**Large analog hobby servo: product brief**

**Who needs it**
- Drivers of 1/5-scale petrol cars and pilots of large model aircraft, whose steering and control surfaces overpower standard servos.
- Our hobby brand sells it boxed, and a contract maker builds it. It must drop into existing chassis.

**Performance**
- 2.35 N m at stall and 0.16 s per 60°, both at 6 V.
- Links attach 10 to 13 mm from the output axis. It holds a 6 kg pull there for minutes.
- Pulses of 1 to 2 ms at 50 Hz give 45° each way. Pulses from 0.5 to 2.5 ms must not drive it into a stop.
- Free play at the output: 1.5° at most.

**Fit**
- The body passes, lead end first, through a plate opening of 67 x 31 mm.
- Four rubber grommets, 5.5 mm across with a 4 mm groove, on a 75 x 18 mm pattern, slipped in from the ends.
- At most 45 mm below the mounting plane and 28 mm above it, with the output arm fitted.
- Output: the common 25-tooth spline, 5.9 mm across, with an M3 screw.
- Receiver plug: three-way, keyed, 2.54 mm pitch. Supply 4.8 to 6 V.
- Mass: 160 g at most.

**Environment**
- Dust, grit, and petrol and oil mist. No immersion.

**Business**
- 20,000 a year.
- Factory price: 18 euros at most.
- The maker builds small geared drives. Its hones enter bores of 3 mm and up, and it cannot grind gear teeth.

The designer's answer:

**What the linkage asks of the shaft**

The outer link hole will be at 12.5 mm, so stall means 2.35 / 0.0125 = 188 N of side pull above the case. An inner hole at 10.5 mm raises that to 224 N. A lasting 6 kg pull is 59 N, or 0.74 N m. I rate the servo at 0.8 N m for minutes, a third of stall.

**Decisions**

1. **Motor.** The price points to a brushed three-pole motor, not a coreless or brushless one. A can of 23.8 x 27 mm fits upright in a 30 mm wide case. It gives 20 mN m at 4.9 A and runs free at 13,200 rpm. Lead and bridge resistance cut the stall to 4.6 A and 18.8 mN m.

2. **Ratio.** 207 to 1 reaches both ratings on paper, by 3 and 2 %; if tests fall short, another ratio helps only one of them, a stronger motor both:
   - Torque: 0.0188 x 206.9 x 0.91⁵ = 2.43 N m, at 91 % a mesh.
   - Speed: 13,200 / 206.9 = 63.8 rpm, or 383°/s, which is 0.157 s per 60°.

3. **Five meshes.** Four equal steps would be 3.8 to 1 each. The last wheel would have 46 teeth, about 38 mm across at module 0.8, which is wider than the case. Five steps of 3.17, 4, 3, 2.33 and 2.33 keep the largest wheel to 23.5 mm. Modules rise from 0.4 to 0.8 with the load.

4. **Two shared pins.** With each gear on its own axis in a row, the centres add up to 62 mm before the motor's and last wheel's radii are counted. So gears 1 and 3 turn on one pin and gears 2 and 4 on another. Motor and output then stand 38 mm apart. The wheels lie 0.7 mm apart in height.

5. **Pin sizes.**
   - The slow pin is 3 mm. The last mesh pushes with 223 N, which alone bends it to about 370 MPa. A 2 mm pin would see about 1,250 MPa.
   - The fast pin is 2 mm, because the first pinion's root circle is only 4.04 mm. A 3 mm bore would leave 0.5 mm of wall.

6. **Gear materials.**
   - The motor pinion and first pinion are brass, and the first two wheels are 7075 aluminium. Loads there are low, and all four are hobbed.
   - The second pinion is hobbed in 16MnCr5 and case-hardened.
   - The third and fourth gears each join a wheel and a pinion. Pressing and sintering them in one piece saves cutting two steel gears and joining them, which serves the price.

7. **Free play.** The gear centres are moulded and the maker cannot grind teeth after hardening, so every mesh gets 0.07 mm of backlash. Together the meshes give about 0.7° at the output. The bores must add little:
   - The second pinion and fourth gear are honed to 0.03 and 0.02 mm of play on the 3 mm pin.
   - The maker's hones do not enter the third gear's 2 mm bore. It gets a honed 3 mm seat and a pressed brass sleeve, reamed last because pressing closes it.

8. **Ball bearings at the output.** With the link pull and last mesh in one direction, the upper bearing carries 417 N. In a plain 7 mm bush at a friction of 0.12, that would cost 417 x 0.12 x 0.0035 = 0.18 N m, more than the 0.08 N m in hand. I use a sealed 687-2RS above (510 N static) and a shielded MR148ZZ below (386 N static, 172 N with the two opposed), 21 mm apart. With the link in an inner hole they carry up to 470 and 190 N.

9. **Output gear.** Wheel, hollow shaft, spline and stop lug are one metal injection moulding in 16MnCr5. Cutting this shape from bar would take several set-ups on 20,000 pieces. It is tapped, hardened at the wheel and ground on the journals.

10. **Position feedback.** A potentiometer on its own gear would put another mesh's play inside the control loop. Mine sits under the output shaft and is driven directly by an acetal coupler with sprung jaws. Its 220° track outlasts the travel.

11. **Stops.** The lug meets two buttressed shoulders in the top cover 95° each way. Pulses of 0.5 and 2.5 ms end at 90°.

12. **Three-piece case.** A middle case with a gear deck separates motor and board from grease, and carries the lower bearing and pins. Top and bottom covers close it. All are PA6-GF30, injection moulded. Six 2.2 x 45 mm screws from below clamp the stack, so no case screw shows on top. The ears' undersides are 40 mm above the base.

13. **Electronics and lead.** One FR4 board fills the floor. It carries an analog servo chip, a four-MOSFET bridge and a neutral trimmer. The motor's tags solder straight into it, and three wires with slack reach the potentiometer. The power cores are 22 AWG. An NBR strain relief resists petrol and closes the lead's notch.

14. **Horn.** A 30 mm acetal disc with 2 mm holes at 10.5 and 12.5 mm radius. At stall, an outer 1.3 mm hole would see 188 / (1.3 x 2.5) = 58 MPa, too near acetal's strength, and an inner one 69 MPa. A torn hole leaves a car or aircraft without steering. All the holes are therefore moulded at 2 mm, for 38 MPa at an outer hole and 45 MPa at an inner one; thinner link wires need a bush. The stress in the acetal spline at stall has still to be worked out.

**What the processes ask of the shapes**

- Case pieces: drafted walls. The top cover's mould parts under the ears, where it is widest. The middle case's long screw holes are cored from both ends.
- Sintered gears: wheel, pinion and bore all along one pressing direction.
- First and second pinions: the stub for the wheel lies below the root circle, so the hob clears it.
- Pin bushes: brass, turned in one chucking.
- Strain relief: compression moulded. Label: die-cut polyester.
- Bought: motor, potentiometer, bearings, dowel pins, screws, and lead with plug.

**From bare deck to neutral horn**

1. Press bushes and bearings into deck and top cover, the bearings by their outer rings, so no press force crosses the balls.
2. Screw the potentiometer under the deck. Press the pinion on the motor, push the motor up into its cradle, and screw it from above.
3. Fit strain relief and board, and solder the lead, the potentiometer wires and the motor tags.
4. Drop in the pins, then gears 1, 2 and 3 with grease. Add the output gear with its coupler, then the fourth gear, whose wheel overlaps the output wheel.
5. Fit the top cover. Set neutral at the trimmer, then close the bottom cover with the six screws.
6. Add label, horn and horn screw.

For service, take off the horn; the same six screws then free both covers, and the gears lift out. Replacing the motor means unsoldering two tags.

**Check against the brief**

- Stall torque 2.35 N m: 2.43 calculated, a thin margin; to be tested, with a 2 mm link in an inner hole.
- 0.16 s per 60°: 0.157 s at free speed, with about 2 % left for drag. The start from rest adds to it and has to be worked out from the rotor's inertia; to be tested.
- 6 kg for minutes: 0.8 N m gives 64 N at 12.5 mm; motor heating to be tested.
- Travel: the stops leave 5° beyond the widest pulses. The angle per pulse rests on the servo chip's timing values; to be tested before boards are ordered.
- Free play 1.5°: estimated at 1.2° with pin play, but without the tolerance of the moulded centres, which must be added; to be tested.
- Opening 67 x 31 mm: met by the 66 x 30 mm body. The strain relief stands 4 mm out, so the servo is tilted in lead end first. The slant from above the relief to the far lower edge is √(65.82² + 8.4²) = 66.4 mm.
- Grommets: met, 5.5 mm holes in 4 mm ears on 75 x 18 mm, open to the ends.
- Spline, screw and plug: met, 25 teeth at 5.9 mm, M3, and three keyed ways at 2.54 mm.
- Supply: the bridge's gate drive at 4.8 V is yet to be checked.
- Below the mounting plane: met, 40.5 of 45 mm, to the screw heads. Above: met, 24.8 of 28 mm, to the horn screw.
- Mass 160 g: about 130 g is the aim; to be weighed.
- Dust and mist: lips at the seams, a sealed upper bearing and the NBR relief, but no gasket; to be tested.
- 18 euros: not costed; quotes are needed before release. The brushed motor, sintered gears, moulded output gear and missing gasket serve it.

One risk I don't accept: there is no fuse or stall cut-out, so a lasting stall burns the motor, and in a car that happens close to petrol. Before release the board needs a cut-out that throttles the bridge before the motor overheats but still leaves some steering. The current and time at which it acts, and the torque that it leaves, have still to be worked out. It adds to the price and has to be tested against the 6 kg hold and the stall torque, where its resistance could use up the 0.08 N m in hand. The model does not yet have this cut-out.

Still open:
- A powered run into a stop, as after a broken wiper wire, is not cushioned. Whether lug, shoulders and teeth bear the blow must be worked out before release.
- The upper bearing is rated at only 1.2 times its stall load, and 1.1 times with the link in an inner hole. Knocks from the wheels add to that load; if the sum exceeds 510 N, a larger bearing is needed.

design.py (build123d, millimetres) builds the pieces and their assembly, and ends with product, the parts list, where each made piece names the folder of its shop programs. Its other words: bodies: what moves as one, the first standing still; joins: how the copies of a body hold; joints: a tree, each at 0 in the pose drawn; flexible: thin and springy; stops: copies that meet at the end of a range; couples: gears, screws, belts and cables; cables: drawn only; order: each copy with the way it comes from, and how far; show: about six seconds of the product at work; yearly: how many are made in a year; spec: the ratings, loads, sizes and flows of such a product; drives: what moves each axis; tools: tool points with their payload. Part 1 of 2:

FILE: design.py
"""Large analog hobby servo, 66 x 30 x 57 mm: 2.35 N m and 0.16 s per 60 degrees at 6 V."""

import math

from build123d import *


# Case. Heights count from the underside of the bottom cover.
CASE_L, CASE_W, CASE_H = 66, 30, 57.1
CORNER_R = 1.2
EDGE_R, BLEND_R = 0.5, 0.25
DRAFT = 0.5
WALL = 1.7
RIB = 1.1
LEAD_IN = 0.3
Z_LOW_SEAM = 5.8
Z_HIGH_SEAM = 36.1
SEAM_BREAK = 0.15  # on the rim of each cover, so that the seams show as fine grooves
LIP_T, LIP_H, LIP_PLAY = 0.8, 1.0, 0.1

# Bottom cover and case screws
BASE_DRAFT = 3
BASE_BEVEL_H, BASE_BEVEL = 3.4, 15  # both ends lean in toward the base
PRY_NOTCH_W, PRY_NOTCH_H = 5, 0.3
FLOOR = 1.5
RELIEF_R, RELIEF_H = 2.7, 1.3
SCREW_INSET = 2.9
SCREW_MID_X = -11.1
SCREW_D, SCREW_HEAD_D, SCREW_HEAD_H = 2.2, 4.2, 1.8
CASE_SCREW_L = 45
SCREW_CLEAR_D, SCREW_PILOT_D = 2.4, 1.8
POST_R = 2.1
SCREW_X, SCREW_Y = CASE_L / 2 - SCREW_INSET, CASE_W / 2 - SCREW_INSET
CASE_SCREWS = [(x, y) for x in (-SCREW_X, SCREW_MID_X, SCREW_X) for y in (-SCREW_Y, SCREW_Y)]
LIFT = SCREW_HEAD_H - RELIEF_H  # the servo stands on its screw heads

# Top cover
COVER_WALL = 1.6
Z_SHOULDER, Z_ROOF = 52.3, 56
ROOF_FROM, ROOF_TO = -20.6, 28.8
PANEL_W, PANEL_R, PANEL_DRAFT = 26.4, 1, 8
PANEL_FOOT_X, PANEL_FROM, PANEL_TO = -26.7, -24.1, 1.8
PAD_FROM, PAD_TO, PAD_FOOT_X, Z_PAD = 5.6, 30, 31.4, 56.6
BOSS_D = 18
GATE_X, GATE_D, GATE_DEPTH, PIP_D = -0.8, 3, 0.6, 1.1
LABEL_X, LABEL_L, LABEL_W, LABEL_T = -11.1, 13.8, 23.2, 0.1

# Mounting ears: four holes on 75 x 18 for rubber grommets
EAR_SPAN, EAR_W, EAR_T, EAR_R = 82.4, 27.6, 4, 0.6
Z_EAR = 40
EAR_HOLE_D, EAR_PITCH_X, EAR_PITCH_Y, EAR_SLOT_W = 5.5, 75, 18, 3.4
EAR_RIB_W, EAR_RIB_H, EAR_RIB_NOSE = 2.9, 2.4, 2.5

# Gear train, 206.9 to 1: module, teeth of the pinion, teeth of the wheel, face of the wheel
PINION_TEETH = 12
MODULE = {1: 0.4, 2: 0.4, 3: 0.5, 4: 0.6, 5: 0.8}  # by mesh, from the motor on
WHEEL_TEETH = {1: 38, 2: 48, 3: 36, 4: 28, 5: 28}
FACE = {1: 1.6, 2: 2, 3: 2.5, 4: 3.5, 5: 5}
PRESSURE_ANGLE = 20
SHIFT = 0.3  # plus on the pinions, minus on the wheels
BACKLASH = 0.035  # off each gear's teeth, so that no mesh runs tight between its moulded centres
TIP_TRIM = {4: 0.15}  # off the tips of the wheel that runs beside the upper bearing
TOOTH_CHAMFER = 0.15
CENTRES = {k: MODULE[k] * (PINION_TEETH + WHEEL_TEETH[k]) / 2 for k in MODULE}
OUTPUT_X = 19
SLOW_PIN_X = OUTPUT_X - CENTRES[5]  # carries gears 2 and 4
FAST_PIN_X = SLOW_PIN_X - CENTRES[4]  # carries gears 1 and 3
MOTOR_X = FAST_PIN_X - CENTRES[1]
AXIS_X = {0: MOTOR_X, 1: FAST_PIN_X, 2: SLOW_PIN_X, 3: FAST_PIN_X, 4: SLOW_PIN_X, 5: OUTPUT_X}

# Compound gears. The wheels of 1 and 2 are pressed onto knurled stubs of their pinions; 3 and 4 are sintered in one piece. All run in lithium grease with PTFE.
Z_FIRST_WHEEL, WHEEL_GAP = 35, 0.7  # end play takes 0.4 of the gap between two wheels at most
WHEEL_STACK = (1, 2, 3, 5, 4)
Z_WHEEL = {k: Z_FIRST_WHEEL + sum(FACE[below] + WHEEL_GAP for below in WHEEL_STACK[:n]) for n, k in enumerate(WHEEL_STACK)}  # undersides
STUB_PROUD, END_PLAY = 0.15, 0.1
RUNNING_PLAY = {1: 0.04, 2: 0.03, 3: 0.02, 4: 0.02}  # reamed in brass on the fast pin, honed after hardening on the slow pin
SLEEVE_D, SLEEVE_PRESS = 3, 0.03  # no hone enters a bore of 2, so the third gear takes a brass sleeve, whose bore is sized last: reamed after it is pressed in
SLEEVE_LAND, SLEEVE_WAIST_D = 2.5, 2.9  # it grips at its two ends only, so that the press does not upset it
WHEEL_BORE = {1: 4, 2: 5}
STUB_PRESS = 0.02
THRUST_HUB_D = {3: 4.2, 4: 5.5}  # the third gear's lies just outside the tips of the second wheel
Z_GEAR_TOP = Z_WHEEL[4] + FACE[4] + STUB_PROUD
Z_PINION = {1: Z_WHEEL[1] - STUB_PROUD, 2: Z_WHEEL[2] - STUB_PROUD, 3: Z_WHEEL[3] - STUB_PROUD, 4: Z_WHEEL[5]}
PINION_L = {1: Z_PINION[3] - END_PLAY - Z_PINION[1], 2: Z_PINION[4] - END_PLAY - Z_PINION[2], 3: Z_GEAR_TOP - Z_PINION[3], 4: Z_GEAR_TOP - Z_PINION[4]}

# Gear pins and their knurled brass bushes
FAST_PIN_D, FAST_PIN_L = 2, 22
SLOW_PIN_D, SLOW_PIN_L = 3, 20
PIN_D = {1: FAST_PIN_D, 2: SLOW_PIN_D, 3: FAST_PIN_D, 4: SLOW_PIN_D}
GEAR_BORE = {k: SLEEVE_D if k == 3 else PIN_D[k] + RUNNING_PLAY[k] for k in PIN_D}
BUSH_WALL, BUSH_L, FLANGE_W, FLANGE_T = 1.1, 1.8, 0.6, 0.4
BUSH_PLAY, BUSH_PRESS, BUSH_SEAT_DEPTH, BUSH_BOSS_WALL = 0.01, 0.04, 1.9, 1.4
BOSS_GAP = 0.4  # between the tips of the first wheel and the slow pin's boss
Z_FAST_BOSS = Z_PINION[1] - END_PLAY - FLANGE_T
Z_SLOW_BOSS = Z_PINION[2] - END_PLAY - FLANGE_T
Z_COVER_BOSS = Z_GEAR_TOP + END_PLAY + FLANGE_T

# Output bearings. Each outer ring is pressed home in its moulding before the shaft slides in, so no press goes through the balls.
BEARING_D = 14
UPPER_BORE, UPPER_W, Z_UPPER_BEARING = 7, 5, 51  # 687-2RS
LOWER_BORE, LOWER_W, Z_LOWER_BEARING = 8, 4, 30.5  # MR148ZZ
RING_SHARE = 0.3  # of a bearing's section, for each ring
SEAT_PRESS, JOURNAL_PLAY = 0.04, 0.01  # g6 journals
RING_RELIEF, SEAT_LEDGE, SEAT_WALL, WHEEL_WINDOW_W = 0.2, 0.7, 1.5, 8
SHAFT_FLOAT = 0.2  # between the two inner rings, so that closing the case cannot clamp the balls
SHAFT_HOLE_D = UPPER_BORE + 0.3

# Output gear: wheel, hollow shaft, spline and stop lug are one metal injection moulding
Z_SHAFT_END, Z_JOURNAL_END, Z_SHAFT_TOP = Z_LOWER_BEARING - 1, 57.2, 61.4
SHOULDER_W, SHOULDER_R = 0.65, 0.5  # the shoulders touch the inner rings only
WEB_T, WEB_RADII = 2.6, (5.4, 7.8)  # the wheel is cored out from below
SPLINE_TEETH, SPLINE_D, SPLINE_ROOT_D, SPLINE_LAND = 25, 5.9, 5.35, 0.1
TAP_DEPTH, CORE_HOLE_D = 8.5, 3.6

# Stops: a lug on the output gear meets two shoulders in the top cover
STOP_LUG_W, STOP_LUG_H, STOP_LUG_R = 3.2, 2.4, 9.8
STOP_T, STOP_GAP, BUTTRESS_L = 2.2, 0.4, 7
TRAVEL = 95  # each way from neutral: pulses of 0.5 and 2.5 ms end 5 degrees short of the stops

# Horn
HORN_D, HORN_T, Z_HORN = 30, 2.5, 60.9
HORN_HUB_D, HORN_HUB_RISE = 11, 0.3
HORN_RECESS_D, Z_HORN_SEAT = 5.9, 62.4
HORN_HOLE_D, HORN_HOLE_RADII, HORN_HOLES, HORN_HOLE_TURN = 2, (12.5, 10.5), 8, -8.5
HORN_MARK_RADII, HORN_MARK_W, HORN_MARK_DEPTH = (6.5, 8.5, *HORN_HOLE_RADII), 0.2, 0.05
HORN_SCREW_D, HORN_SCREW_L, HORN_SCREW_HEAD_D, HORN_SCREW_HEAD_H = 3, 8, 5.6, 2.4
HORN_SCREW_CLEAR_D, HORN_SOCKET_DEPTH = 3.2, 3.8

# Board
Z_BOARD, BOARD_T, BOARD_GAP, BOARD_PLAY = 3.1, 1.2, 0.4, 0.2
Z_BOARD_TOP = Z_BOARD + BOARD_T
BOARD_L, BOARD_W = 61.4, 25.4
BOARD_RIB_X, BOARD_RIB_REACH = (1, 13), 1.6
LEAD_PAD_X, POT_PAD_X, PAD_PITCH, WIRE_HOLE_D, TAG_HOLE_D = 25.5, 19.5, 2.54, 1, 2

# Motor
MOTOR_D, MOTOR_L, MOTOR_CAP_L = 23.8, 27, 4
MOTOR_BOSS_D, MOTOR_BOSS_H = 6.4, 1.6
MOTOR_SHAFT_D, MOTOR_SHAFT_L = 2, 5.9
MOTOR_SCREW_D, MOTOR_SCREW_L, MOTOR_SCREW_PITCH, MOTOR_SCREW_HEAD_D, MOTOR_SCREW_HEAD_H = 2, 4, 17, 4, 1.6
MOTOR_THREAD_DEPTH = 3
MOTOR_TAG_PITCH, MOTOR_TAG_W, MOTOR_TAG_T, MOTOR_TAG_L = 15, 1.8, 0.4, 2.2
MOTOR_PINION_L, MOTOR_KNURL_D = 3.2, 2.03
MOTOR_PLAY, CRADLE_H = 0.1, 10
MOTOR_GAP = 0.3  # over the board: the tags take up the tolerance of the can
UNIT_PLAY = 0.05  # inside motor and potentiometer
Z_DECK = Z_BOARD_TOP + MOTOR_GAP + MOTOR_L  # underside of the gear deck
Z_DECK_TOP = Z_DECK + WALL

# Potentiometer, under the well of the lower bearing. Its two lugs are not opposite, so it fits one way round only.
POT_D, POT_H, POT_COLLAR_D, POT_COLLAR_H = 13, 5, 6, 1.5
POT_LUG_R, POT_LUG_ANGLE, POT_LUG_W, POT_LUG_T, POT_SCREW_L = 10, 70, 5, 0.8, 6.5
POT_TAG_W, POT_TAG_T, POT_TAG_L, POT_TAG_X = 1.2, 0.4, 3, -4.5
POT_SHAFT_D, POT_FLAT, POT_SHAFT_L = 4, 1, 9.5  # one flat, counted from the axis
Z_WELL_FLOOR = Z_SHAFT_END - 0.5
Z_POT = Z_WELL_FLOOR - POT_COLLAR_H

# Coupler, keyed into the end of the output shaft: two sprung jaws grip the potentiometer's shaft with 6 N, and slide along it with under 3 N
COUPLER_BORE_D, COUPLER_PRESS = 6.2, 0.08
COUPLER_L, COUPLER_COLLAR_L, COUPLER_KEY_W, COUPLER_KEY_H = 7, 2.5, 2, 1
JAW_D, JAW_T, JAW_SLIT, JAW_GRIP, JAW_MOUTH_PLAY = 5.8, 1.1, 1, 0.05, 0.1  # grip and play a side

# Lead, strain relief and plug
CORE_D, CORE_PITCH, POT_WIRE_D = 1.25, 1.3, 0.9
POT_WIRE_LOOP = [(10.5, 15.5, [-1, 0, 0]), (6, 15.5, [-1, 0, 0]), (2.5, 12, [0, 0, -1]), (6, 8.5, [1, 0, 0]), (15.5, 8.5, [1, 0, 0])]  # x, z and way of the slack that lets the board be lifted out
RELIEF_NECK_W, RELIEF_NECK_H, RELIEF_FLANGE, RELIEF_FLANGE_T, RELIEF_BOOT_L, RELIEF_SQUEEZE = 7, 5.2, 0.8, 1, 3, 0.6  # closing the case squeezes the neck onto the lead
Z_LEAD = Z_LOW_SEAM + RELIEF_NECK_H / 2
PLUG_L, PLUG_W, PLUG_T, PLUG_PITCH = 15, 7.9, 2.7, 2.54  # three sockets for 0.64 square pins at 2.54
PLUG_KEY_L, PLUG_KEY_W, PLUG_KEY_T, PLUG_TAB_L = 8, 1.3, 0.8, 1.6
PLUG_WINDOW_AT, PLUG_WINDOW_L, PLUG_LATCH_L = 7.5, 4, 2.3
CONTACT_W, CONTACT_L, CONTACT_BORE, PLUG_FRONT_T = 1.7, 10, 0.7, 1
PLUG_AT, PLUG_TURN = (35, 67), 146
LEAD_LAY = [(43, 2.5, 8, 20), (48, 10, 6, 70), (45, 19.5, 3.5, 90), (35, 27.5, 2.2, 90), (18, 37, 2.2, 90), (0, 43, 2.2, 90), (-13, 40, 2.2, 90), (-20, 30, 2.2, 90), (-15, 21, 2.2, 90),
            (-3, 17.5, 3, 90), (13, 17, 6, 90), (30, 16.8, 9.5, 90), (45, 15.5, 11, 90), (57, 20, 10.5, 90), (63, 32, 8, 80), (59, 46, 5, 50), (48, 58, 2, 15)]  # x, y, z and roll of the loose lead

UP, DOWN = [0, 0, 1], [0, 0, -1]
ON_BASE = (Align.CENTER, Align.CENTER, Align.MIN)
HANGING = (Align.CENTER, Align.CENTER, Align.MAX)


def level(z):
    return Plane.XY.offset(z)


def lean(height, angle=DRAFT):
    """How far a drafted wall moves over a height."""
    return height * math.tan(math.radians(angle))


def polar(radius, angle):
    return radius * math.cos(angle), radius * math.sin(angle)


def case_outline(inset):
    """The case in plan, drawn in from its largest size."""
    with BuildSketch() as plan:
        RectangleRounded(CASE_L - 2 * inset, CASE_W - 2 * inset, CORNER_R if inset < LIP_T else EDGE_R)
    return plan.sketch


def screw_lands(radius):
    """A round land at each case screw that runs out through the nearest walls."""
    reach = 4 * radius + 2
    with BuildSketch() as lands:
        for x, y in CASE_SCREWS:
            out_x, out_y = (math.copysign(reach / 2 - radius, v) for v in (x, y))
            if x == SCREW_MID_X:
                with Locations((x, y + out_y)):
                    SlotOverall(reach, 2 * radius, rotation=90)
            else:
                with Locations((x + out_x, y + out_y)):
                    RectangleRounded(reach, reach, radius)
    return lands.sketch


def seam_lip(play):
    """The lip of the lower seam in plan; it stops short of the screws and the lead."""
    with BuildSketch() as lip:
        add(case_outline(WALL - LIP_T - play))
        add(case_outline(WALL + 3 * play), mode=Mode.SUBTRACT)
        add(screw_lands(POST_R + 1 - 3 * play), mode=Mode.SUBTRACT)
        with Locations((CASE_L / 2, 0)):
            Rectangle(4 * WALL, RELIEF_NECK_W + 4 * RELIEF_FLANGE - 6 * play, mode=Mode.SUBTRACT)
    return lip.sketch


def bush_d(pin_d):
    return pin_d + 2 * BUSH_WALL


def end_bevels(inset):
    """The side view of the bottom cover's bevelled ends."""
    base_l = CASE_L - 2 * (lean(Z_LOW_SEAM - BASE_BEVEL_H, BASE_DRAFT) + lean(BASE_BEVEL_H, BASE_BEVEL) + inset)
    with BuildSketch(Plane.XZ) as side:
        Polygon((-base_l / 2, 0), (base_l / 2, 0), (base_l / 2 + lean(Z_LOW_SEAM, BASE_BEVEL), Z_LOW_SEAM), (-base_l / 2 - lean(Z_LOW_SEAM, BASE_BEVEL), Z_LOW_SEAM), align=None)
    return side.sketch


def make_bottom_cover():
    with BuildPart() as cover:
        extrude(level(Z_LOW_SEAM) * case_outline(0), -Z_LOW_SEAM, taper=BASE_DRAFT)
        chamfer(cover.faces().sort_by(Axis.Z)[-1].edges(), SEAM_BREAK)
        fillet(cover.faces().sort_by(Axis.Z)[0].edges(), EDGE_R)
        extrude(end_bevels(0), CASE_W, both=True, mode=Mode.INTERSECT)
        with BuildPart(mode=Mode.SUBTRACT):  # the tray, round the screw posts and the board's ledges
            extrude(level(Z_LOW_SEAM) * case_outline(WALL), FLOOR - Z_LOW_SEAM, taper=BASE_DRAFT)
            extrude(end_bevels(FLOOR), CASE_W, both=True, mode=Mode.INTERSECT)
            extrude(screw_lands(RELIEF_R + RIB), Z_BOARD, taper=DRAFT, mode=Mode.SUBTRACT)
            extrude(level(Z_BOARD) * screw_lands(POST_R), Z_LOW_SEAM, taper=DRAFT, mode=Mode.SUBTRACT)
            with Locations([(x, side * CASE_W / 2, 0) for x in BOARD_RIB_X for side in (-1, 1)]):
                Box(RIB, 2 * (WALL + BOARD_RIB_REACH), Z_BOARD, align=ON_BASE, mode=Mode.SUBTRACT)
        extrude(level(Z_LOW_SEAM) * seam_lip(LIP_PLAY), -LIP_H - 2 * LIP_PLAY, mode=Mode.SUBTRACT)
        extrude(screw_lands(RELIEF_R), RELIEF_H, taper=BASE_DRAFT, mode=Mode.SUBTRACT)
        with Locations((-CASE_L / 2, 0, Z_LOW_SEAM)):
            Box(2 * WALL, PRY_NOTCH_W, PRY_NOTCH_H, align=HANGING, mode=Mode.SUBTRACT)
        with Locations(CASE_SCREWS):
            Cylinder(SCREW_CLEAR_D / 2, Z_LOW_SEAM, align=ON_BASE, mode=Mode.SUBTRACT)
    return cover.part


Z_SCREW_WAIST = (Z_LOW_SEAM + Z_HIGH_SEAM) / 2  # where the core pins of the screw holes meet
SEAM_INSET = lean(Z_HIGH_SEAM - Z_LOW_SEAM)
POT_LUGS = [polar(POT_LUG_R, math.radians(side * POT_LUG_ANGLE)) for side in (-1, 1)]
POT_SCREWS = [(OUTPUT_X + x, y) for x, y in POT_LUGS]
MOTOR_SCREWS = [(MOTOR_X, side * MOTOR_SCREW_PITCH / 2) for side in (-1, 1)]
SEAT_R = (BEARING_D - SEAT_PRESS) / 2
OUTPUT_AXIS, OUTPUT_SECTION = Axis((OUTPUT_X, 0, 0), UP), Plane.XZ.shift_origin((OUTPUT_X, 0, 0))


def make_middle_case():
    with BuildPart() as case:
        extrude(level(Z_LOW_SEAM) * case_outline(0), Z_HIGH_SEAM - Z_LOW_SEAM, taper=DRAFT)
        with BuildPart(mode=Mode.SUBTRACT):  # room for motor and board, round the screw columns
            extrude(level(Z_LOW_SEAM) * case_outline(WALL), Z_DECK - Z_LOW_SEAM, taper=DRAFT)
            extrude(level(Z_DECK) * screw_lands(POST_R + lean(Z_DECK - Z_LOW_SEAM)), -Z_DECK, taper=DRAFT, mode=Mode.SUBTRACT)
        with BuildPart(mode=Mode.SUBTRACT):  # the gear deck lies sunk inside its rim
            extrude(level(Z_HIGH_SEAM) * case_outline(SEAM_INSET + WALL), Z_DECK_TOP - Z_HIGH_SEAM, taper=DRAFT)
            extrude(level(Z_DECK_TOP) * screw_lands(POST_R + 0.2), Z_HIGH_SEAM, taper=DRAFT, mode=Mode.SUBTRACT)

        # Lips that locate the two covers
        extrude(level(Z_LOW_SEAM) * seam_lip(0), -LIP_H)
        with BuildSketch(level(Z_DECK_TOP)):
            add(case_outline(SEAM_INSET + COVER_WALL + LIP_PLAY - 0.04))
            add(case_outline(SEAM_INSET + COVER_WALL + LIP_PLAY + LIP_T + 0.1), mode=Mode.SUBTRACT)
            add(screw_lands(POST_R + 1.4), mode=Mode.SUBTRACT)
        extrude(amount=Z_HIGH_SEAM + LIP_H - Z_DECK_TOP, taper=DRAFT)

        # Ribs that keep the board on its ledges
        with BuildSketch(level(Z_DECK)):
            with Locations([(x, side * (CASE_W / 2 - WALL - BOARD_RIB_REACH / 2 + 0.2)) for x in BOARD_RIB_X for side in (-1, 1)]):
                Rectangle(RIB + 0.2, BOARD_RIB_REACH + 0.6)
        extrude(amount=Z_BOARD_TOP + BOARD_PLAY - Z_DECK, taper=DRAFT)
        with BuildSketch(level(Z_LOW_SEAM - LIP_H)):  # below the lip they keep clear of the bottom cover's groove
            Rectangle(CASE_L, CASE_W)
            Rectangle(CASE_L, CASE_W - 2 * (WALL + 3 * LIP_PLAY), mode=Mode.SUBTRACT)
        extrude(amount=-LIP_H, mode=Mode.SUBTRACT)

        # Cradle, pilot hole and screw holes of the motor
        with BuildSketch(level(Z_DECK)):
            with Locations((MOTOR_X, 0)):
                Circle(MOTOR_D / 2 + MOTOR_PLAY + RIB)
                Circle(MOTOR_D / 2 + MOTOR_PLAY, mode=Mode.SUBTRACT)
            with Locations((SCREW_MID_X - 1, 0)):
                Rectangle(MOTOR_D, CASE_W, align=(Align.MIN, Align.CENTER), mode=Mode.INTERSECT)
        extrude(amount=-CRADLE_H, taper=DRAFT)
        with Locations((MOTOR_X, 0, Z_DECK)):
            Cylinder((MOTOR_BOSS_D + MOTOR_PLAY) / 2, WALL, align=ON_BASE, mode=Mode.SUBTRACT)
        with Locations([(x, y, Z_DECK) for x, y in MOTOR_SCREWS]):
            Cylinder(SCREW_CLEAR_D / 2, WALL, align=ON_BASE, mode=Mode.SUBTRACT)

        # Well of the lower bearing, with the potentiometer's pilot hole and screw bosses under it
        well_r, z_rim, pilot_r = SEAT_R + SEAT_WALL, Z_LOWER_BEARING + LOWER_W + LEAD_IN, (POT_COLLAR_D + LIP_PLAY) / 2
        with BuildSketch(level(Z_DECK)):
            with Locations((OUTPUT_X, 0)):
                Circle(well_r)
            with Locations(POT_SCREWS):
                Circle(SCREW_D + 0.1)
        extrude(amount=Z_POT - Z_DECK, taper=2 * DRAFT)
        with BuildSketch(level(Z_DECK_TOP)), Locations((OUTPUT_X, 0)):
            Circle(well_r)
        extrude(amount=z_rim - Z_DECK_TOP, taper=2 * DRAFT)
        with BuildSketch(OUTPUT_SECTION):  # seat of the MR148ZZ bearing
            Polygon((0, Z_POT), (pilot_r, Z_POT), (pilot_r, Z_WELL_FLOOR), (SEAT_R - SEAT_LEDGE, Z_WELL_FLOOR), (SEAT_R - SEAT_LEDGE, Z_LOWER_BEARING),
                    (SEAT_R, Z_LOWER_BEARING), (SEAT_R, z_rim - LEAD_IN), (SEAT_R + LEAD_IN, z_rim), (0, z_rim), align=None)
        revolve(axis=OUTPUT_AXIS, mode=Mode.SUBTRACT)
        with Locations([(x, y, Z_POT) for x, y in POT_SCREWS]):
            Cylinder(SCREW_PILOT_D / 2, Z_DECK_TOP - Z_POT, align=ON_BASE, mode=Mode.SUBTRACT)

        # Bosses and seats of the two pin bushes
        for x, pin_d, top in ((FAST_PIN_X, FAST_PIN_D, Z_FAST_BOSS), (SLOW_PIN_X, SLOW_PIN_D, Z_SLOW_BOSS)):
            radius = bush_d(pin_d) / 2 + BUSH_BOSS_WALL
            with Locations((x, 0, top)):
                Cone(radius + lean(top - Z_DECK_TOP, 2), radius, top - Z_DECK_TOP, align=HANGING)
                Cylinder((bush_d(pin_d) - BUSH_PRESS) / 2, BUSH_SEAT_DEPTH, align=HANGING, mode=Mode.SUBTRACT)
        with BuildSketch(level(Z_FAST_BOSS)), Locations((FAST_PIN_X, 0)):  # the taller boss is cut back where the first wheel passes
            Circle(tip_d(MODULE[1], WHEEL_TEETH[1], -SHIFT) / 2 + BOSS_GAP)
        extrude(amount=Z_SLOW_BOSS - Z_FAST_BOSS, taper=-2 * DRAFT, mode=Mode.SUBTRACT)

        # Screw holes, cored from both ends, and the notch for the lead
        half = Z_HIGH_SEAM - Z_SCREW_WAIST
        with Locations([(x, y, Z_SCREW_WAIST) for x, y in CASE_SCREWS]):
            Cone(SCREW_CLEAR_D / 2, SCREW_CLEAR_D / 2 + lean(half), half, align=ON_BASE, mode=Mode.SUBTRACT)
            Cone(SCREW_CLEAR_D / 2 + lean(half), SCREW_CLEAR_D / 2, half, align=HANGING, mode=Mode.SUBTRACT)
        with BuildSketch(Plane.YZ.offset(CASE_L / 2)):
            with Locations((0, Z_LEAD)):
                Trapezoid(RELIEF_NECK_W, RELIEF_NECK_H, 87)
        extrude(amount=WALL + 0.2, both=True, mode=Mode.SUBTRACT)
    return case.part


EAR_INSET = SEAM_INSET - lean(Z_EAR - Z_HIGH_SEAM)  # the top cover is widest under its ears, where its mould parts
SHOULDER_X = CASE_L / 2 - EAR_INSET - lean(Z_SHOULDER - Z_EAR)
SLOPE = (Z_ROOF - Z_SHOULDER) / (SHOULDER_X + ROOF_FROM)
BACK_SLOPE = (Z_ROOF - Z_SHOULDER) / (SHOULDER_X - ROOF_TO)


def roof_profile(drop):
    """The side view of the top cover: a long shoulder at the motor's end, a short one at the output's."""
    top, over = Z_ROOF - drop, 1
    front_z, back_z = Z_SHOULDER - drop * math.hypot(1, SLOPE), Z_SHOULDER - drop * math.hypot(1, BACK_SLOPE)
    far = SHOULDER_X + over
    with BuildSketch(Plane.XZ) as side:
        Polygon((-far, 0), (far, 0), (far, back_z - BACK_SLOPE * over), (SHOULDER_X - (top - back_z) / BACK_SLOPE, top),
                ((top - front_z) / SLOPE - SHOULDER_X, top), (-far, front_z - SLOPE * over), align=None)
    return side.sketch


def plinth(z, x0, x1, run0, run1):
    """A raised field on the roof with its top at z, from x0 to x1; its ends run out by run0 and run1 for each millimetre down."""
    sunk = z - Z_SHOULDER - 1
    with BuildPart() as field:
        for drop in (sunk, 0):
            with BuildSketch(level(z - drop)), Locations((x0 - run0 * drop, 0)):
                Rectangle(x1 - x0 + (run0 + run1) * drop, PANEL_W + 2 * lean(drop, PANEL_DRAFT), align=(Align.MIN, Align.CENTER))
        loft(ruled=True)
        fillet([e for e in field.edges() if e.bounding_box().size.Z > 1], PANEL_R)
        fillet(field.faces().sort_by(Axis.Z)[-1].edges(), BLEND_R)
    return field.part


def make_top_cover():
    bevel = (PANEL_FROM - PANEL_FOOT_X) / (CASE_H - Z_SHOULDER - SLOPE * (SHOULDER_X + PANEL_FOOT_X))
    back_bevel = (PAD_FOOT_X - PAD_TO) / (Z_PAD - Z_SHOULDER - BACK_SLOPE * (SHOULDER_X - PAD_FOOT_X))
    with BuildPart() as cover:
        extrude(level(Z_EAR) * case_outline(EAR_INSET), CASE_H - Z_EAR, taper=DRAFT)
        extrude(roof_profile(0), CASE_W, both=True, mode=Mode.INTERSECT)
        fillet([e for e in cover.edges() if e.bounding_box().min.Z > Z_SHOULDER - 1], EDGE_R)
        extrude(level(Z_EAR) * case_outline(EAR_INSET), Z_HIGH_SEAM - Z_EAR, taper=DRAFT)
        chamfer(cover.faces().sort_by(Axis.Z)[0].edges(), SEAM_BREAK)

        # The bevel-edged panel that carries the label, and the lower pad and round boss at the output
        add(plinth(CASE_H, PANEL_FROM, PANEL_TO, bevel, lean(1, PANEL_DRAFT)))
        add(plinth(Z_PAD, PAD_FROM, PAD_TO, lean(1, PANEL_DRAFT), back_bevel))
        with Locations((OUTPUT_X, 0, Z_PAD)):
            Cone(BOSS_D / 2, BOSS_D / 2 - EDGE_R, CASE_H - Z_PAD, align=ON_BASE)

        # Ears with their open holes and ribs
        with BuildPart() as ears:
            with BuildSketch(level(Z_EAR)):
                RectangleRounded(EAR_SPAN, EAR_W, EAR_R)
            extrude(amount=EAR_T, taper=DRAFT)
            fillet(ears.faces().sort_by(Axis.Z)[-1].edges(), BLEND_R)
            with BuildSketch(level(Z_EAR)):
                with GridLocations(EAR_PITCH_X, EAR_PITCH_Y, 2, 2):
                    Circle(EAR_HOLE_D / 2)
                with GridLocations(EAR_SPAN, EAR_PITCH_Y, 2, 2):
                    Rectangle(EAR_SPAN - EAR_PITCH_X, EAR_SLOT_W)
            extrude(amount=EAR_T, taper=-DRAFT, mode=Mode.SUBTRACT)
        tip, z_rib = EAR_SPAN / 2 - 0.3, Z_EAR + EAR_T
        with BuildSketch(Plane.XZ):
            Polygon((-tip, z_rib), (tip, z_rib), (tip - EAR_RIB_NOSE, z_rib + EAR_RIB_H), (EAR_RIB_NOSE - tip, z_rib + EAR_RIB_H), align=None)
        extrude(amount=EAR_RIB_W / 2, both=True)

        with BuildPart(mode=Mode.SUBTRACT):  # the gear room, round the screw bosses
            extrude(level(Z_HIGH_SEAM) * case_outline(SEAM_INSET + COVER_WALL), CASE_H - Z_HIGH_SEAM, taper=DRAFT)
            extrude(roof_profile(COVER_WALL), CASE_W, both=True, mode=Mode.INTERSECT)
            x0, x1, z0, z1 = PANEL_FROM + 0.7, GATE_X - GATE_D, Z_SHOULDER - 1, CASE_H - COVER_WALL
            with BuildSketch(Plane.XZ):
                Polygon((x0 - bevel * (z1 - z0), z0), (x1 + lean(z1 - z0, PANEL_DRAFT), z0), (x1, z1), (x0, z1), align=None)
            extrude(amount=PANEL_W / 2 - COVER_WALL, both=True)
            extrude(level(CASE_H) * screw_lands(SCREW_D + lean(CASE_H - Z_HIGH_SEAM)), -CASE_H, taper=DRAFT, mode=Mode.SUBTRACT)
        for x, y in CASE_SCREWS:  # pilot holes, cored up to the roof
            top = (Z_ROOF if x == SCREW_MID_X else Z_SHOULDER) - COVER_WALL
            with Locations((x, y, Z_HIGH_SEAM)):
                Cone(SCREW_PILOT_D / 2 + 0.03, SCREW_PILOT_D / 2 + 0.03 - lean(top - Z_HIGH_SEAM), top - Z_HIGH_SEAM, align=ON_BASE, mode=Mode.SUBTRACT)
                Cone(SCREW_CLEAR_D / 2, SCREW_PILOT_D / 2, 2 * LEAD_IN, align=ON_BASE, mode=Mode.SUBTRACT)

        # Bosses of the pin bushes and the upper bearing, the rib that ties them, and the two buttressed stop shoulders
        z_root = Z_ROOF - 0.4
        with Locations(((FAST_PIN_X + OUTPUT_X) / 2, 0, z_root)):
            Box(OUTPUT_X - FAST_PIN_X, RIB, z_root - Z_COVER_BOSS - LEAD_IN, align=HANGING)
        for x, pin_d in ((FAST_PIN_X, FAST_PIN_D), (SLOW_PIN_X, SLOW_PIN_D)):
            radius = bush_d(pin_d) / 2 + BUSH_BOSS_WALL
            with Locations((x, 0, Z_COVER_BOSS)):
                Cone(radius, radius + lean(z_root - Z_COVER_BOSS, 2), z_root - Z_COVER_BOSS, align=ON_BASE)
                Cylinder((bush_d(pin_d) - BUSH_PRESS) / 2, BUSH_SEAT_DEPTH, align=ON_BASE, mode=Mode.SUBTRACT)
        z_seat, z_ledge = Z_UPPER_BEARING + LEAD_IN, Z_UPPER_BEARING + UPPER_W
        with BuildPart():
            with Locations((OUTPUT_X, 0, z_seat)):
                Cone(SEAT_R + SEAT_WALL, SEAT_R + SEAT_WALL + lean(z_root - z_seat, 2), z_root - z_seat, align=ON_BASE)
            with BuildSketch(level(z_seat)), Locations((OUTPUT_X, 0)):  # cut back where the fourth wheel passes
                Rectangle(BEARING_D * 2, WHEEL_WINDOW_W, align=(Align.MAX, Align.CENTER))
            extrude(amount=Z_COVER_BOSS - z_seat, taper=2 * DRAFT, mode=Mode.SUBTRACT)
        z_stop, z_hang, stop_r = Z_WHEEL[5] + FACE[5] + STOP_GAP, z_root - 0.6, SEAT_R + LEAD_IN
        with BuildSketch(level(z_hang)):
            with Locations(Location((OUTPUT_X, 0), TRAVEL)), Locations((stop_r, STOP_LUG_W / 2 - lean(z_hang - z_stop - STOP_LUG_H))):
                Rectangle(CASE_W / 2 - COVER_WALL / 2 - stop_r, STOP_T, align=(Align.MIN, Align.MIN))
            with Locations((OUTPUT_X - STOP_LUG_W, stop_r - LEAD_IN)):
                Rectangle(BUTTRESS_L, COVER_WALL, align=(Align.MAX, Align.MIN))
            mirror(about=Plane.XZ)
        extrude(amount=z_stop - z_hang, dir=UP, taper=DRAFT)
        with BuildSketch(OUTPUT_SECTION):  # seat of the 687-2RS bearing
            Polygon((0, z_seat), (SEAT_R + LEAD_IN, z_seat), (SEAT_R, z_seat + LEAD_IN), (SEAT_R, z_ledge), (SEAT_R - SEAT_LEDGE, z_ledge),
                    (SEAT_R - SEAT_LEDGE, z_ledge + RING_RELIEF), (SHAFT_HOLE_D / 2, z_ledge + RING_RELIEF), (SHAFT_HOLE_D / 2, CASE_H), (0, CASE_H), align=None)
        revolve(axis=OUTPUT_AXIS, mode=Mode.SUBTRACT)

        with Locations((GATE_X, 0, CASE_H - GATE_DEPTH)):  # the sunk gate with its pip
            Cone(GATE_D / 2 - 0.1, GATE_D / 2, GATE_DEPTH, align=ON_BASE, mode=Mode.SUBTRACT)
            Cylinder(PIP_D / 2, GATE_DEPTH, align=ON_BASE)
    return cover.part


def make_label():
    with BuildPart() as label:
        with BuildSketch():
            RectangleRounded(LABEL_L, LABEL_W, EDGE_R)
        extrude(amount=LABEL_T)
    return label.part


def tip_d(module, teeth, shift):
    return module * (teeth + 2 + 2 * shift)


def half_tooth(module, teeth, shift, thinning, radius):
    """Half the angle that an involute tooth takes up at a radius."""
    pressure = math.radians(PRESSURE_ANGLE)
    local = math.acos(min(1, module * teeth / 2 * math.cos(pressure) / radius))
    at_pitch = (math.pi / 2 + 2 * shift * math.tan(pressure) - thinning / module) / teeth
    return at_pitch + math.tan(pressure) - pressure - math.tan(local) + local


def tooth_gaps(mesh, teeth, shift):
    """All the gaps of a spur gear, round at the root; a tooth points along +x."""
    module, thinning = MODULE[mesh], BACKLASH
    root_r = module * (teeth / 2 - 1.25 + shift)
    start_r = max(module * teeth / 2 * math.cos(math.radians(PRESSURE_ANGLE)), root_r + 0.3 * module)
    end_r = tip_d(module, teeth, shift) / 2 + 0.1 * module
    radii = [start_r + (end_r - start_r) * (k / 4) ** 1.5 for k in range(5)]
    flank = [polar(r, math.pi / teeth - half_tooth(module, teeth, shift, thinning, r)) for r in radii]
    other = [(x, -y) for x, y in flank]
    with BuildSketch() as gap:
        with BuildLine():
            Spline(flank)
            Spline(other)
            ThreePointArc(flank[0], (root_r, 0), other[0])
            Polyline(flank[-1], (end_r + module, 0), other[-1])
        make_face()
    with BuildSketch() as gaps:
        with PolarLocations(0, teeth, start_angle=180 / teeth):
            add(gap.sketch)
    return gaps.sketch


def disc_profile(diameter, length):
    """The outside of a plain gear blank as (radius, z), both edges chamfered."""
    r, c = diameter / 2, TOOTH_CHAMFER
    return [(r - c, 0), (r, c), (r, length - c), (r - c, length)]


def pinion_profile(k):
    """The outside of pinion k as (radius, z), from its stub on."""
    stub_r, tip_r, c = (WHEEL_BORE[k] + STUB_PRESS) / 2, tip_d(MODULE[k + 1], PINION_TEETH, SHIFT) / 2, TOOTH_CHAMFER
    stub_l, length = STUB_PROUD + FACE[k], PINION_L[k]
    return [(stub_r - LEAD_IN, 0), (stub_r, LEAD_IN), (stub_r, stub_l), (tip_r, stub_l), (tip_r, length - c), (tip_r - c, length)]


def gear(profile, bore, mesh, teeth, shift, mouth=0):
    """A turned blank with its teeth; mouth is the lead-in of its bore at the top."""
    length = profile[-1][1]
    with BuildPart() as blank:
        with BuildSketch(Plane.XZ) as section:
            Polygon((bore / 2, 0), *profile, (bore / 2, length), align=None)
            if mouth:
                chamfer(section.vertices().sort_by_distance((bore / 2, length))[0], mouth)
        revolve(axis=Axis.Z)
        extrude(tooth_gaps(mesh, teeth, shift), length, dir=UP, mode=Mode.SUBTRACT)
    return blank.part


def pinion(k):
    return gear(pinion_profile(k), GEAR_BORE[k], k + 1, PINION_TEETH, SHIFT)


def wheel(k):
    return gear(disc_profile(tip_d(MODULE[k], WHEEL_TEETH[k], -SHIFT), FACE[k]), WHEEL_BORE[k], k, WHEEL_TEETH[k], -SHIFT, TOOTH_CHAMFER)


def make_motor_pinion():
    return gear(disc_profile(tip_d(MODULE[1], PINION_TEETH, SHIFT), MOTOR_PINION_L), MOTOR_SHAFT_D, 1, PINION_TEETH, SHIFT)


def make_first_pinion():
    return pinion(1)


def make_second_pinion():
    return pinion(2)


def make_first_wheel():
    return wheel(1)


def make_second_wheel():
    return wheel(2)


def gear_outline(mesh, teeth, shift, trim=0):
    with BuildSketch() as outline:
        Circle(tip_d(MODULE[mesh], teeth, shift) / 2 - trim)
        add(tooth_gaps(mesh, teeth, shift), mode=Mode.SUBTRACT)
    return outline.sketch


def wheel_outline(k):
    return gear_outline(k, WHEEL_TEETH[k], -SHIFT, TIP_TRIM.get(k, 0))


def pinion_outline(k):
    return gear_outline(k + 1, PINION_TEETH, SHIFT)


def sintered_gear(k, stock=0):
    """Wheel k with its pinion on top; the origin is the face of the thrust hub under the wheel. stock is left in the bore for drilling and honing."""
    hub_r = THRUST_HUB_D[k] / 2
    with BuildPart() as part:
        Cone(hub_r - STUB_PROUD, hub_r, STUB_PROUD, align=ON_BASE)
        extrude(level(STUB_PROUD) * wheel_outline(k), FACE[k], dir=UP)
        extrude(level(PINION_L[k]) * pinion_outline(k), PINION_L[k] - FACE[k] - STUB_PROUD, dir=DOWN)
        Cylinder(GEAR_BORE[k] / 2 - stock, PINION_L[k], align=ON_BASE, mode=Mode.SUBTRACT)
    return part.part


def make_third_gear():
    return sintered_gear(3)


def sleeve_profile():
    """The outside of the third gear's sleeve as (radius, z); it ends just inside both faces of the gear."""
    r, waist_r, length = (SLEEVE_D + SLEEVE_PRESS) / 2, SLEEVE_WAIST_D / 2, PINION_L[3] - 2 * END_PLAY
    waist = [(r, SLEEVE_LAND), (waist_r, SLEEVE_LAND + LEAD_IN), (waist_r, length - SLEEVE_LAND - LEAD_IN), (r, length - SLEEVE_LAND)]
    return [(r - TOOTH_CHAMFER, 0), (r, LEAD_IN), *waist, (r, length)]


def make_gear_sleeve():
    bore_r, outside = (FAST_PIN_D + RUNNING_PLAY[3]) / 2, sleeve_profile()
    with BuildPart() as sleeve:
        with BuildSketch(Plane.XZ):
            Polygon((bore_r, 0), *outside, (bore_r, outside[-1][1]), align=None)
        revolve(axis=Axis.Z)
    return sleeve.part


def make_fourth_gear():
    return sintered_gear(4)


def flatted(diameter, flat):
    """A circle with one flat, which faces +x."""
    with BuildSketch() as section:
        Circle(diameter / 2)
        with Locations((flat, 0)):
            Rectangle(diameter, diameter, align=(Align.MIN, Align.CENTER), mode=Mode.SUBTRACT)
    return section.sketch


# The output gear's own heights, from the lower end of its shaft
OUT_L = Z_SHAFT_TOP - Z_SHAFT_END
OUT_LOWER_SHOULDER, OUT_UPPER_SHOULDER = Z_LOWER_BEARING + LOWER_W - Z_SHAFT_END, Z_UPPER_BEARING - SHAFT_FLOAT - Z_SHAFT_END
OUT_WHEEL, OUT_JOURNAL_END = Z_WHEEL[5] - Z_SHAFT_END, Z_JOURNAL_END - Z_SHAFT_END
LOWER_JOURNAL_D, UPPER_JOURNAL_D = LOWER_BORE - JOURNAL_PLAY, UPPER_BORE - JOURNAL_PLAY


def spline_corners():
    """The serration in plan: V-shaped teeth with a land at tip and root."""
    corners = []
    for n in range(2 * SPLINE_TEETH):
        radius = (SPLINE_ROOT_D if n % 2 else SPLINE_D) / 2
        corners += [polar(radius, n * math.pi / SPLINE_TEETH + side * SPLINE_LAND / 2 / radius) for side in (-1, 1)]
    return corners


def output_gear(stock, hole_d):
    """stock is left on both journals and their shoulders for grinding; hole_d is the hole for the horn screw."""
    lower_r, upper_r, bore_r, c = LOWER_JOURNAL_D / 2 + stock, UPPER_JOURNAL_D / 2 + stock, COUPLER_BORE_D / 2, LEAD_IN
    shank_r, collar_r = LOWER_BORE / 2 + SHOULDER_W, UPPER_BORE / 2 + SHOULDER_W
    low, high, wheel_top, thread_from = OUT_LOWER_SHOULDER - stock, OUT_UPPER_SHOULDER + stock, OUT_WHEEL + FACE[5], OUT_L - TAP_DEPTH
    with BuildPart() as output:
        with BuildSketch(Plane.XZ) as shaft:  # lower journal, shank, hub, collar and upper journal
            Polygon((0, 0), (lower_r - c, 0), (lower_r, c), (lower_r, low), (shank_r, low), (shank_r + lean(OUT_WHEEL - low), OUT_WHEEL), (WEB_RADII[0], OUT_WHEEL),
                    (WEB_RADII[0], wheel_top), (collar_r + lean(high - wheel_top), wheel_top), (collar_r, high), (upper_r, high),
                    (upper_r, OUT_JOURNAL_END - c), (upper_r - c, OUT_JOURNAL_END), (0, OUT_JOURNAL_END), align=None)
            fillet([shaft.vertices().sort_by_distance(root)[0] for root in ((shank_r, OUT_WHEEL), (collar_r, wheel_top))], SHOULDER_R)
        revolve(axis=Axis.Z)
        extrude(level(OUT_WHEEL) * wheel_outline(5), FACE[5], dir=UP)
        with BuildSketch(Plane.XZ) as pocket, Locations((sum(WEB_RADII) / 2, OUT_WHEEL)):
            Trapezoid(WEB_RADII[1] - WEB_RADII[0], FACE[5] - WEB_T, 85, align=(Align.CENTER, Align.MIN))
            fillet(pocket.vertices().group_by(Axis.Y)[-1], SHOULDER_R)
        revolve(axis=Axis.Z, mode=Mode.SUBTRACT)
        with BuildSketch(level(wheel_top)):  # stop lug
            Rectangle(STOP_LUG_R, STOP_LUG_W, align=(Align.MIN, Align.CENTER))
            Circle(STOP_LUG_R, mode=Mode.INTERSECT)
        extrude(amount=STOP_LUG_H, taper=DRAFT)
        with BuildPart():
            with BuildSketch(level(OUT_JOURNAL_END)):
                Polygon(*spline_corners(), align=None)
            extrude(amount=OUT_L - OUT_JOURNAL_END)
            with Locations((0, 0, OUT_L)):
                Cone(SPLINE_D / 2 - c + OUT_L - OUT_JOURNAL_END, SPLINE_D / 2 - c, OUT_L - OUT_JOURNAL_END, align=HANGING, mode=Mode.INTERSECT)
        with BuildSketch(Plane.XZ):  # the coupler's bore, the core hole over it, and M3
            Polygon((0, 0), (bore_r + c, 0), (bore_r, c), (bore_r, COUPLER_COLLAR_L), (bore_r - lean(OUT_WHEEL - COUPLER_COLLAR_L), OUT_WHEEL), (CORE_HOLE_D / 2 + lean(thread_from - wheel_top), wheel_top),
                    (CORE_HOLE_D / 2, thread_from - c), (hole_d / 2, thread_from), (hole_d / 2, OUT_L), (0, OUT_L), align=None)
        revolve(axis=Axis.Z, mode=Mode.SUBTRACT)
        extrude(coupler_key(), LOWER_BORE, mode=Mode.SUBTRACT)
    return output.part


def make_output_gear():
    return output_gear(0, HORN_SCREW_D)


def coupler_key():
    """The section of the coupler's key, and of its notch in the end of the output shaft."""
    with BuildSketch(Plane.YZ) as key:
        Trapezoid(COUPLER_KEY_W, COUPLER_KEY_H, 80, align=(Align.CENTER, Align.MIN))
    return key.sketch


def coupler_socket():
    """The D-shaped socket: loose at its mouth, and closer than the potentiometer's shaft at the tips of the jaws."""
    taper = math.degrees(math.atan((JAW_MOUTH_PLAY + JAW_GRIP) / COUPLER_L))
    with BuildPart() as socket:
        extrude(flatted(POT_SHAFT_D + 2 * JAW_MOUTH_PLAY, POT_FLAT + JAW_MOUTH_PLAY), COUPLER_L, dir=UP, taper=taper)
        extrude(flatted(POT_SHAFT_D + 2 * (JAW_MOUTH_PLAY + LEAD_IN), POT_FLAT + JAW_MOUTH_PLAY + LEAD_IN), 3 * LEAD_IN, dir=UP, taper=30)
    return socket.part


def make_coupler():
    """Its origin is the mouth of its socket."""
    collar_r = (COUPLER_BORE_D + COUPLER_PRESS) / 2
    with BuildPart() as coupler:
        Cylinder(collar_r, COUPLER_COLLAR_L, align=ON_BASE)
        chamfer(coupler.edges().sort_by(Axis.Z)[-1], collar_r - JAW_D / 2)
        with BuildSketch(level(COUPLER_COLLAR_L)):  # a half-round jaw and a flat one
            add(flatted(JAW_D, POT_FLAT + JAW_T))
            with Locations((POT_FLAT - JAW_SLIT, 0)):
                Rectangle(JAW_SLIT - JAW_GRIP, JAW_D, align=(Align.MIN, Align.CENTER), mode=Mode.SUBTRACT)
        extrude(amount=COUPLER_L - COUPLER_COLLAR_L, taper=DRAFT)
        extrude(coupler_key(), LOWER_BORE / 2 - LEAD_IN)
        add(coupler_socket(), mode=Mode.SUBTRACT)
    return coupler.part


def bush_profile(pin_d):
    """The outside of a bush as (radius, z), from its flange on."""
    r, length = bush_d(pin_d) / 2, FLANGE_T + BUSH_L
    return [(r + FLANGE_W, 0), (r + FLANGE_W, FLANGE_T), (r, FLANGE_T), (r, length - LEAD_IN), (r - LEAD_IN, length)]


def bush(pin_d):
    bore_r = (pin_d + BUSH_PLAY) / 2
    with BuildPart() as part:
        with BuildSketch(Plane.XZ):
            Polygon((bore_r, LEAD_IN), (bore_r + LEAD_IN, 0), *bush_profile(pin_d), (bore_r, FLANGE_T + BUSH_L), align=None)
        revolve(axis=Axis.Z)
    return part.part

def make_fast_bush():
    return bush(FAST_PIN_D)


def make_slow_bush():
    return bush(SLOW_PIN_D)


Z_HORN_HUB = Z_SHAFT_TOP - HORN_SOCKET_DEPTH
HORN_HOLE_PLACES = [place for ring, radius in enumerate(HORN_HOLE_RADII) for place in PolarLocations(radius, HORN_HOLES, HORN_HOLE_TURN + ring * 180 / HORN_HOLES)]


def make_horn():
    """Its origin is the mouth of the splined socket."""
    disc_z, top = Z_HORN - Z_HORN_HUB, Z_HORN + HORN_T - Z_HORN_HUB
    with BuildPart() as horn:
        with Locations((0, 0, disc_z)):
            Cylinder(HORN_D / 2, HORN_T, align=ON_BASE)
        fillet(horn.edges().filter_by(GeomType.CIRCLE), EDGE_R)
        Cone(HORN_HUB_D / 2, HORN_HUB_D / 2 + lean(disc_z, 3), disc_z, align=ON_BASE)
        with Locations((0, 0, top)):
            Cone(HORN_HUB_D / 2, HORN_HUB_D / 2 - 3 * HORN_HUB_RISE, HORN_HUB_RISE, align=ON_BASE)
        with BuildSketch():
            Polygon(*spline_corners(), align=None)
        extrude(amount=HORN_SOCKET_DEPTH, mode=Mode.SUBTRACT)
        Cone(SPLINE_D / 2 + 0.2, SPLINE_D / 2 - 0.4, 0.6, align=ON_BASE, mode=Mode.SUBTRACT)
        with Locations((0, 0, top + HORN_HUB_RISE)):
            CounterBoreHole(HORN_SCREW_CLEAR_D / 2, HORN_RECESS_D / 2, Z_HORN + HORN_T + HORN_HUB_RISE - Z_HORN_SEAT)
        with BuildSketch(level(top)):  # fine rings and a cross, by which further holes are marked out
            for radius in sorted(HORN_MARK_RADII, reverse=True):
                Circle(radius + HORN_MARK_W / 2)
                Circle(radius - HORN_MARK_W / 2, mode=Mode.SUBTRACT)
            with PolarLocations(HORN_MARK_RADII[0], 4, HORN_HOLE_TURN - 180 / HORN_HOLES):
                Rectangle(HORN_D / 2 - 2 * EDGE_R - HORN_MARK_RADII[0], HORN_MARK_W, align=(Align.MIN, Align.CENTER))
        extrude(amount=-HORN_MARK_DEPTH, mode=Mode.SUBTRACT)
        with Locations(HORN_HOLE_PLACES):
            Hole(HORN_HOLE_D / 2)
    return horn.part


def make_strain_relief():
    """Its origin is the lead's middle, in the outer face of the case."""
    flange = RELIEF_NECK_W + 2 * RELIEF_FLANGE, RELIEF_NECK_H + 2 * RELIEF_FLANGE
    neck_l = WALL + 0.1
    with BuildPart() as relief:
        with BuildSketch(Plane.YZ):
            Trapezoid(RELIEF_NECK_W + RELIEF_SQUEEZE, RELIEF_NECK_H + RELIEF_SQUEEZE, 87)
        extrude(amount=-neck_l)
        with BuildSketch(Plane.YZ, Plane.YZ.offset(-neck_l - RELIEF_FLANGE_T)):
            RectangleRounded(*flange, RELIEF_FLANGE)
        extrude(amount=RELIEF_FLANGE_T)
        with BuildSketch(Plane.YZ.offset(RELIEF_FLANGE_T)):
            RectangleRounded(RELIEF_NECK_W + 0.4, RELIEF_NECK_H, 2)
        extrude(amount=RELIEF_BOOT_L, taper=10)
        with BuildSketch(Plane.YZ):
            SlotCenterToCenter(2 * CORE_PITCH, CORE_PITCH)
        extrude(amount=RELIEF_BOOT_L + RELIEF_FLANGE_T, both=True, mode=Mode.SUBTRACT)
    return relief.part


LEAD_PADS = [(LEAD_PAD_X, k * PAD_PITCH) for k in (-1, 0, 1)]
POT_PADS = [(POT_PAD_X, k * PAD_PITCH) for k in (-1, 0, 1)]
MOTOR_TAGS = [(MOTOR_X, side * MOTOR_TAG_PITCH / 2) for side in (-1, 1)]


def board_outline():
    with BuildSketch() as outline:
        Rectangle(BOARD_L, BOARD_W)
        add(screw_lands(POST_R + BOARD_GAP), mode=Mode.SUBTRACT)
        with Locations((MOTOR_X, 0)):
            Circle(MOTOR_BOSS_D / 2 + BOARD_GAP, mode=Mode.SUBTRACT)
    return outline.sketch


def make_control_board():
    with BuildPart() as board:
        extrude(board_outline(), BOARD_T)
        with Locations(LEAD_PADS + POT_PADS):
            Hole(WIRE_HOLE_D / 2)
        with Locations(MOTOR_TAGS):
            Hole(TAG_HOLE_D / 2)
    return board.part


def make_motor():
    """Its origin is the middle of the can's front."""
    with BuildPart() as motor:
        Cylinder(MOTOR_D / 2, MOTOR_L - MOTOR_CAP_L, align=HANGING)
        fillet(motor.edges().sort_by(Axis.Z)[-1], 0.9)
        Cylinder(MOTOR_D / 2 - 0.5, MOTOR_L, align=HANGING)
        with Locations((0, 0, MOTOR_BOSS_H)):
            Cylinder(MOTOR_BOSS_D / 2, MOTOR_L + 2 * MOTOR_BOSS_H, align=HANGING)
            Cylinder(MOTOR_SHAFT_D / 2 + 0.02, MOTOR_L, align=HANGING, mode=Mode.SUBTRACT)
        with Locations((0, 0, -MOTOR_L)), GridLocations(0, MOTOR_TAG_PITCH, 1, 2):
            Box(MOTOR_TAG_W, MOTOR_TAG_T, MOTOR_TAG_L, align=HANGING)
        with GridLocations(0, MOTOR_SCREW_PITCH, 1, 2):
            Cylinder(MOTOR_SCREW_D / 2, MOTOR_THREAD_DEPTH, align=HANGING, mode=Mode.SUBTRACT)
    return motor.part


def make_motor_shaft():
    with BuildPart() as shaft:
        with Locations((0, 0, MOTOR_SHAFT_L)):
            Cylinder(MOTOR_SHAFT_D / 2, MOTOR_SHAFT_L + MOTOR_L - MOTOR_BOSS_H - UNIT_PLAY, align=HANGING)
            Cylinder(MOTOR_KNURL_D / 2, MOTOR_PINION_L, align=HANGING)  # knurled for the pinion
        chamfer(shaft.edges().sort_by(Axis.Z)[-1], LEAD_IN)
    return shaft.part


def make_potentiometer():
    """Its origin is the middle of the face that seats under the deck."""
    with BuildPart() as pot:
        Cylinder(POT_D / 2, POT_H, align=HANGING)
        with BuildSketch():
            for x, y in POT_LUGS:
                SlotCenterPoint((x / 2, y / 2), (x, y), POT_LUG_W)
            with Locations(POT_LUGS):
                Circle(SCREW_CLEAR_D / 2, mode=Mode.SUBTRACT)
        extrude(amount=-POT_LUG_T)
        with Locations((0, 0, POT_COLLAR_H)):
            Cylinder(POT_COLLAR_D / 2, POT_COLLAR_H, align=HANGING)
            chamfer(pot.edges().sort_by(Axis.Z)[-1], LEAD_IN)
            Cylinder(POT_SHAFT_D / 2 + 0.02, POT_COLLAR_H + POT_H - 1, align=HANGING, mode=Mode.SUBTRACT)
        with Locations((POT_TAG_X, 0, -POT_H)), GridLocations(0, PAD_PITCH, 1, 3):
            Box(POT_TAG_T, POT_TAG_W, POT_TAG_L, align=HANGING)
    return pot.part


def make_potentiometer_shaft():
    with BuildPart() as shaft:
        with Locations((0, 0, POT_COLLAR_H)):
            Cylinder(POT_SHAFT_D / 2, POT_COLLAR_H + POT_H - 1 - UNIT_PLAY, align=HANGING)
        extrude(level(POT_COLLAR_H) * flatted(POT_SHAFT_D, POT_FLAT), POT_SHAFT_L - POT_COLLAR_H, dir=UP)
        chamfer(shaft.faces().sort_by(Axis.Z)[-1].edges(), LEAD_IN)
    return shaft.part


def bearing_ring(bore, width, inner):
    ring_t = RING_SHARE * (BEARING_D - bore) / 2
    with BuildPart() as ring:
        with BuildSketch():
            Circle(bore / 2 + ring_t if inner else BEARING_D / 2)
            Circle(bore / 2 if inner else bore / 2 + ring_t + 0.05, mode=Mode.SUBTRACT)
        extrude(amount=width)
        if not inner:
            with Locations((0, 0, 0), (0, 0, width)):
                Cylinder(BEARING_D / 2 - ring_t, 2 * RING_RELIEF, mode=Mode.SUBTRACT)
    return ring.part


def make_upper_inner_ring():
    return bearing_ring(UPPER_BORE, UPPER_W, True)


def make_upper_outer_ring():
    return bearing_ring(UPPER_BORE, UPPER_W, False)


def make_lower_inner_ring():
    return bearing_ring(LOWER_BORE, LOWER_W, True)


def make_lower_outer_ring():
    return bearing_ring(LOWER_BORE, LOWER_W, False)


def dowel(diameter, length):
    with BuildPart() as pin:
        Cylinder(diameter / 2, length, align=ON_BASE)
        chamfer(pin.edges().filter_by(GeomType.CIRCLE), LEAD_IN, LEAD_IN)
    return pin.part


def make_fast_pin():
    return dowel(FAST_PIN_D, FAST_PIN_L)


def make_slow_pin():
    return dowel(SLOW_PIN_D, SLOW_PIN_L)


def pan_screw(diameter, length, head_d, head_h, point):
    """A pan head screw with a cross recess; its origin is under the head."""
    r, head_r = diameter / 2, head_d / 2
    with BuildPart() as screw:
        with BuildSketch(Plane.XZ):
            with BuildLine():
                Polyline((0.55 * head_r, head_h), (0, head_h), (0, -length), (r - point[0], -length), (r, point[1] - length), (r, 0), (head_r, 0), (head_r, 0.4 * head_h))
                TangentArc((head_r, 0.4 * head_h), (0.55 * head_r, head_h), tangent=(0, 1))
            make_face()
        revolve(axis=Axis.Z)
        with BuildSketch(Plane.XZ, Plane.YZ):
            Polygon((-0.55 * r, 0.3 * head_h), (0.55 * r, 0.3 * head_h), (1.1 * r, head_h + 0.1), (-1.1 * r, head_h + 0.1), align=None)
        extrude(amount=0.12 * diameter, both=True, mode=Mode.SUBTRACT)
    return screw.part


TAPPING_POINT = 0.4 * SCREW_D, 0.8 * SCREW_D


def make_case_screw():
    return pan_screw(SCREW_D, CASE_SCREW_L, SCREW_HEAD_D, SCREW_HEAD_H, TAPPING_POINT)


def make_potentiometer_screw():
    return pan_screw(SCREW_D, POT_SCREW_L, SCREW_HEAD_D, SCREW_HEAD_H, TAPPING_POINT)


def make_motor_screw():
    return pan_screw(MOTOR_SCREW_D, MOTOR_SCREW_L, MOTOR_SCREW_HEAD_D, MOTOR_SCREW_HEAD_H, (0.24, 0.24))


def make_horn_screw():
    return pan_screw(HORN_SCREW_D, HORN_SCREW_L, HORN_SCREW_HEAD_D, HORN_SCREW_HEAD_H, (0.36, 0.36))
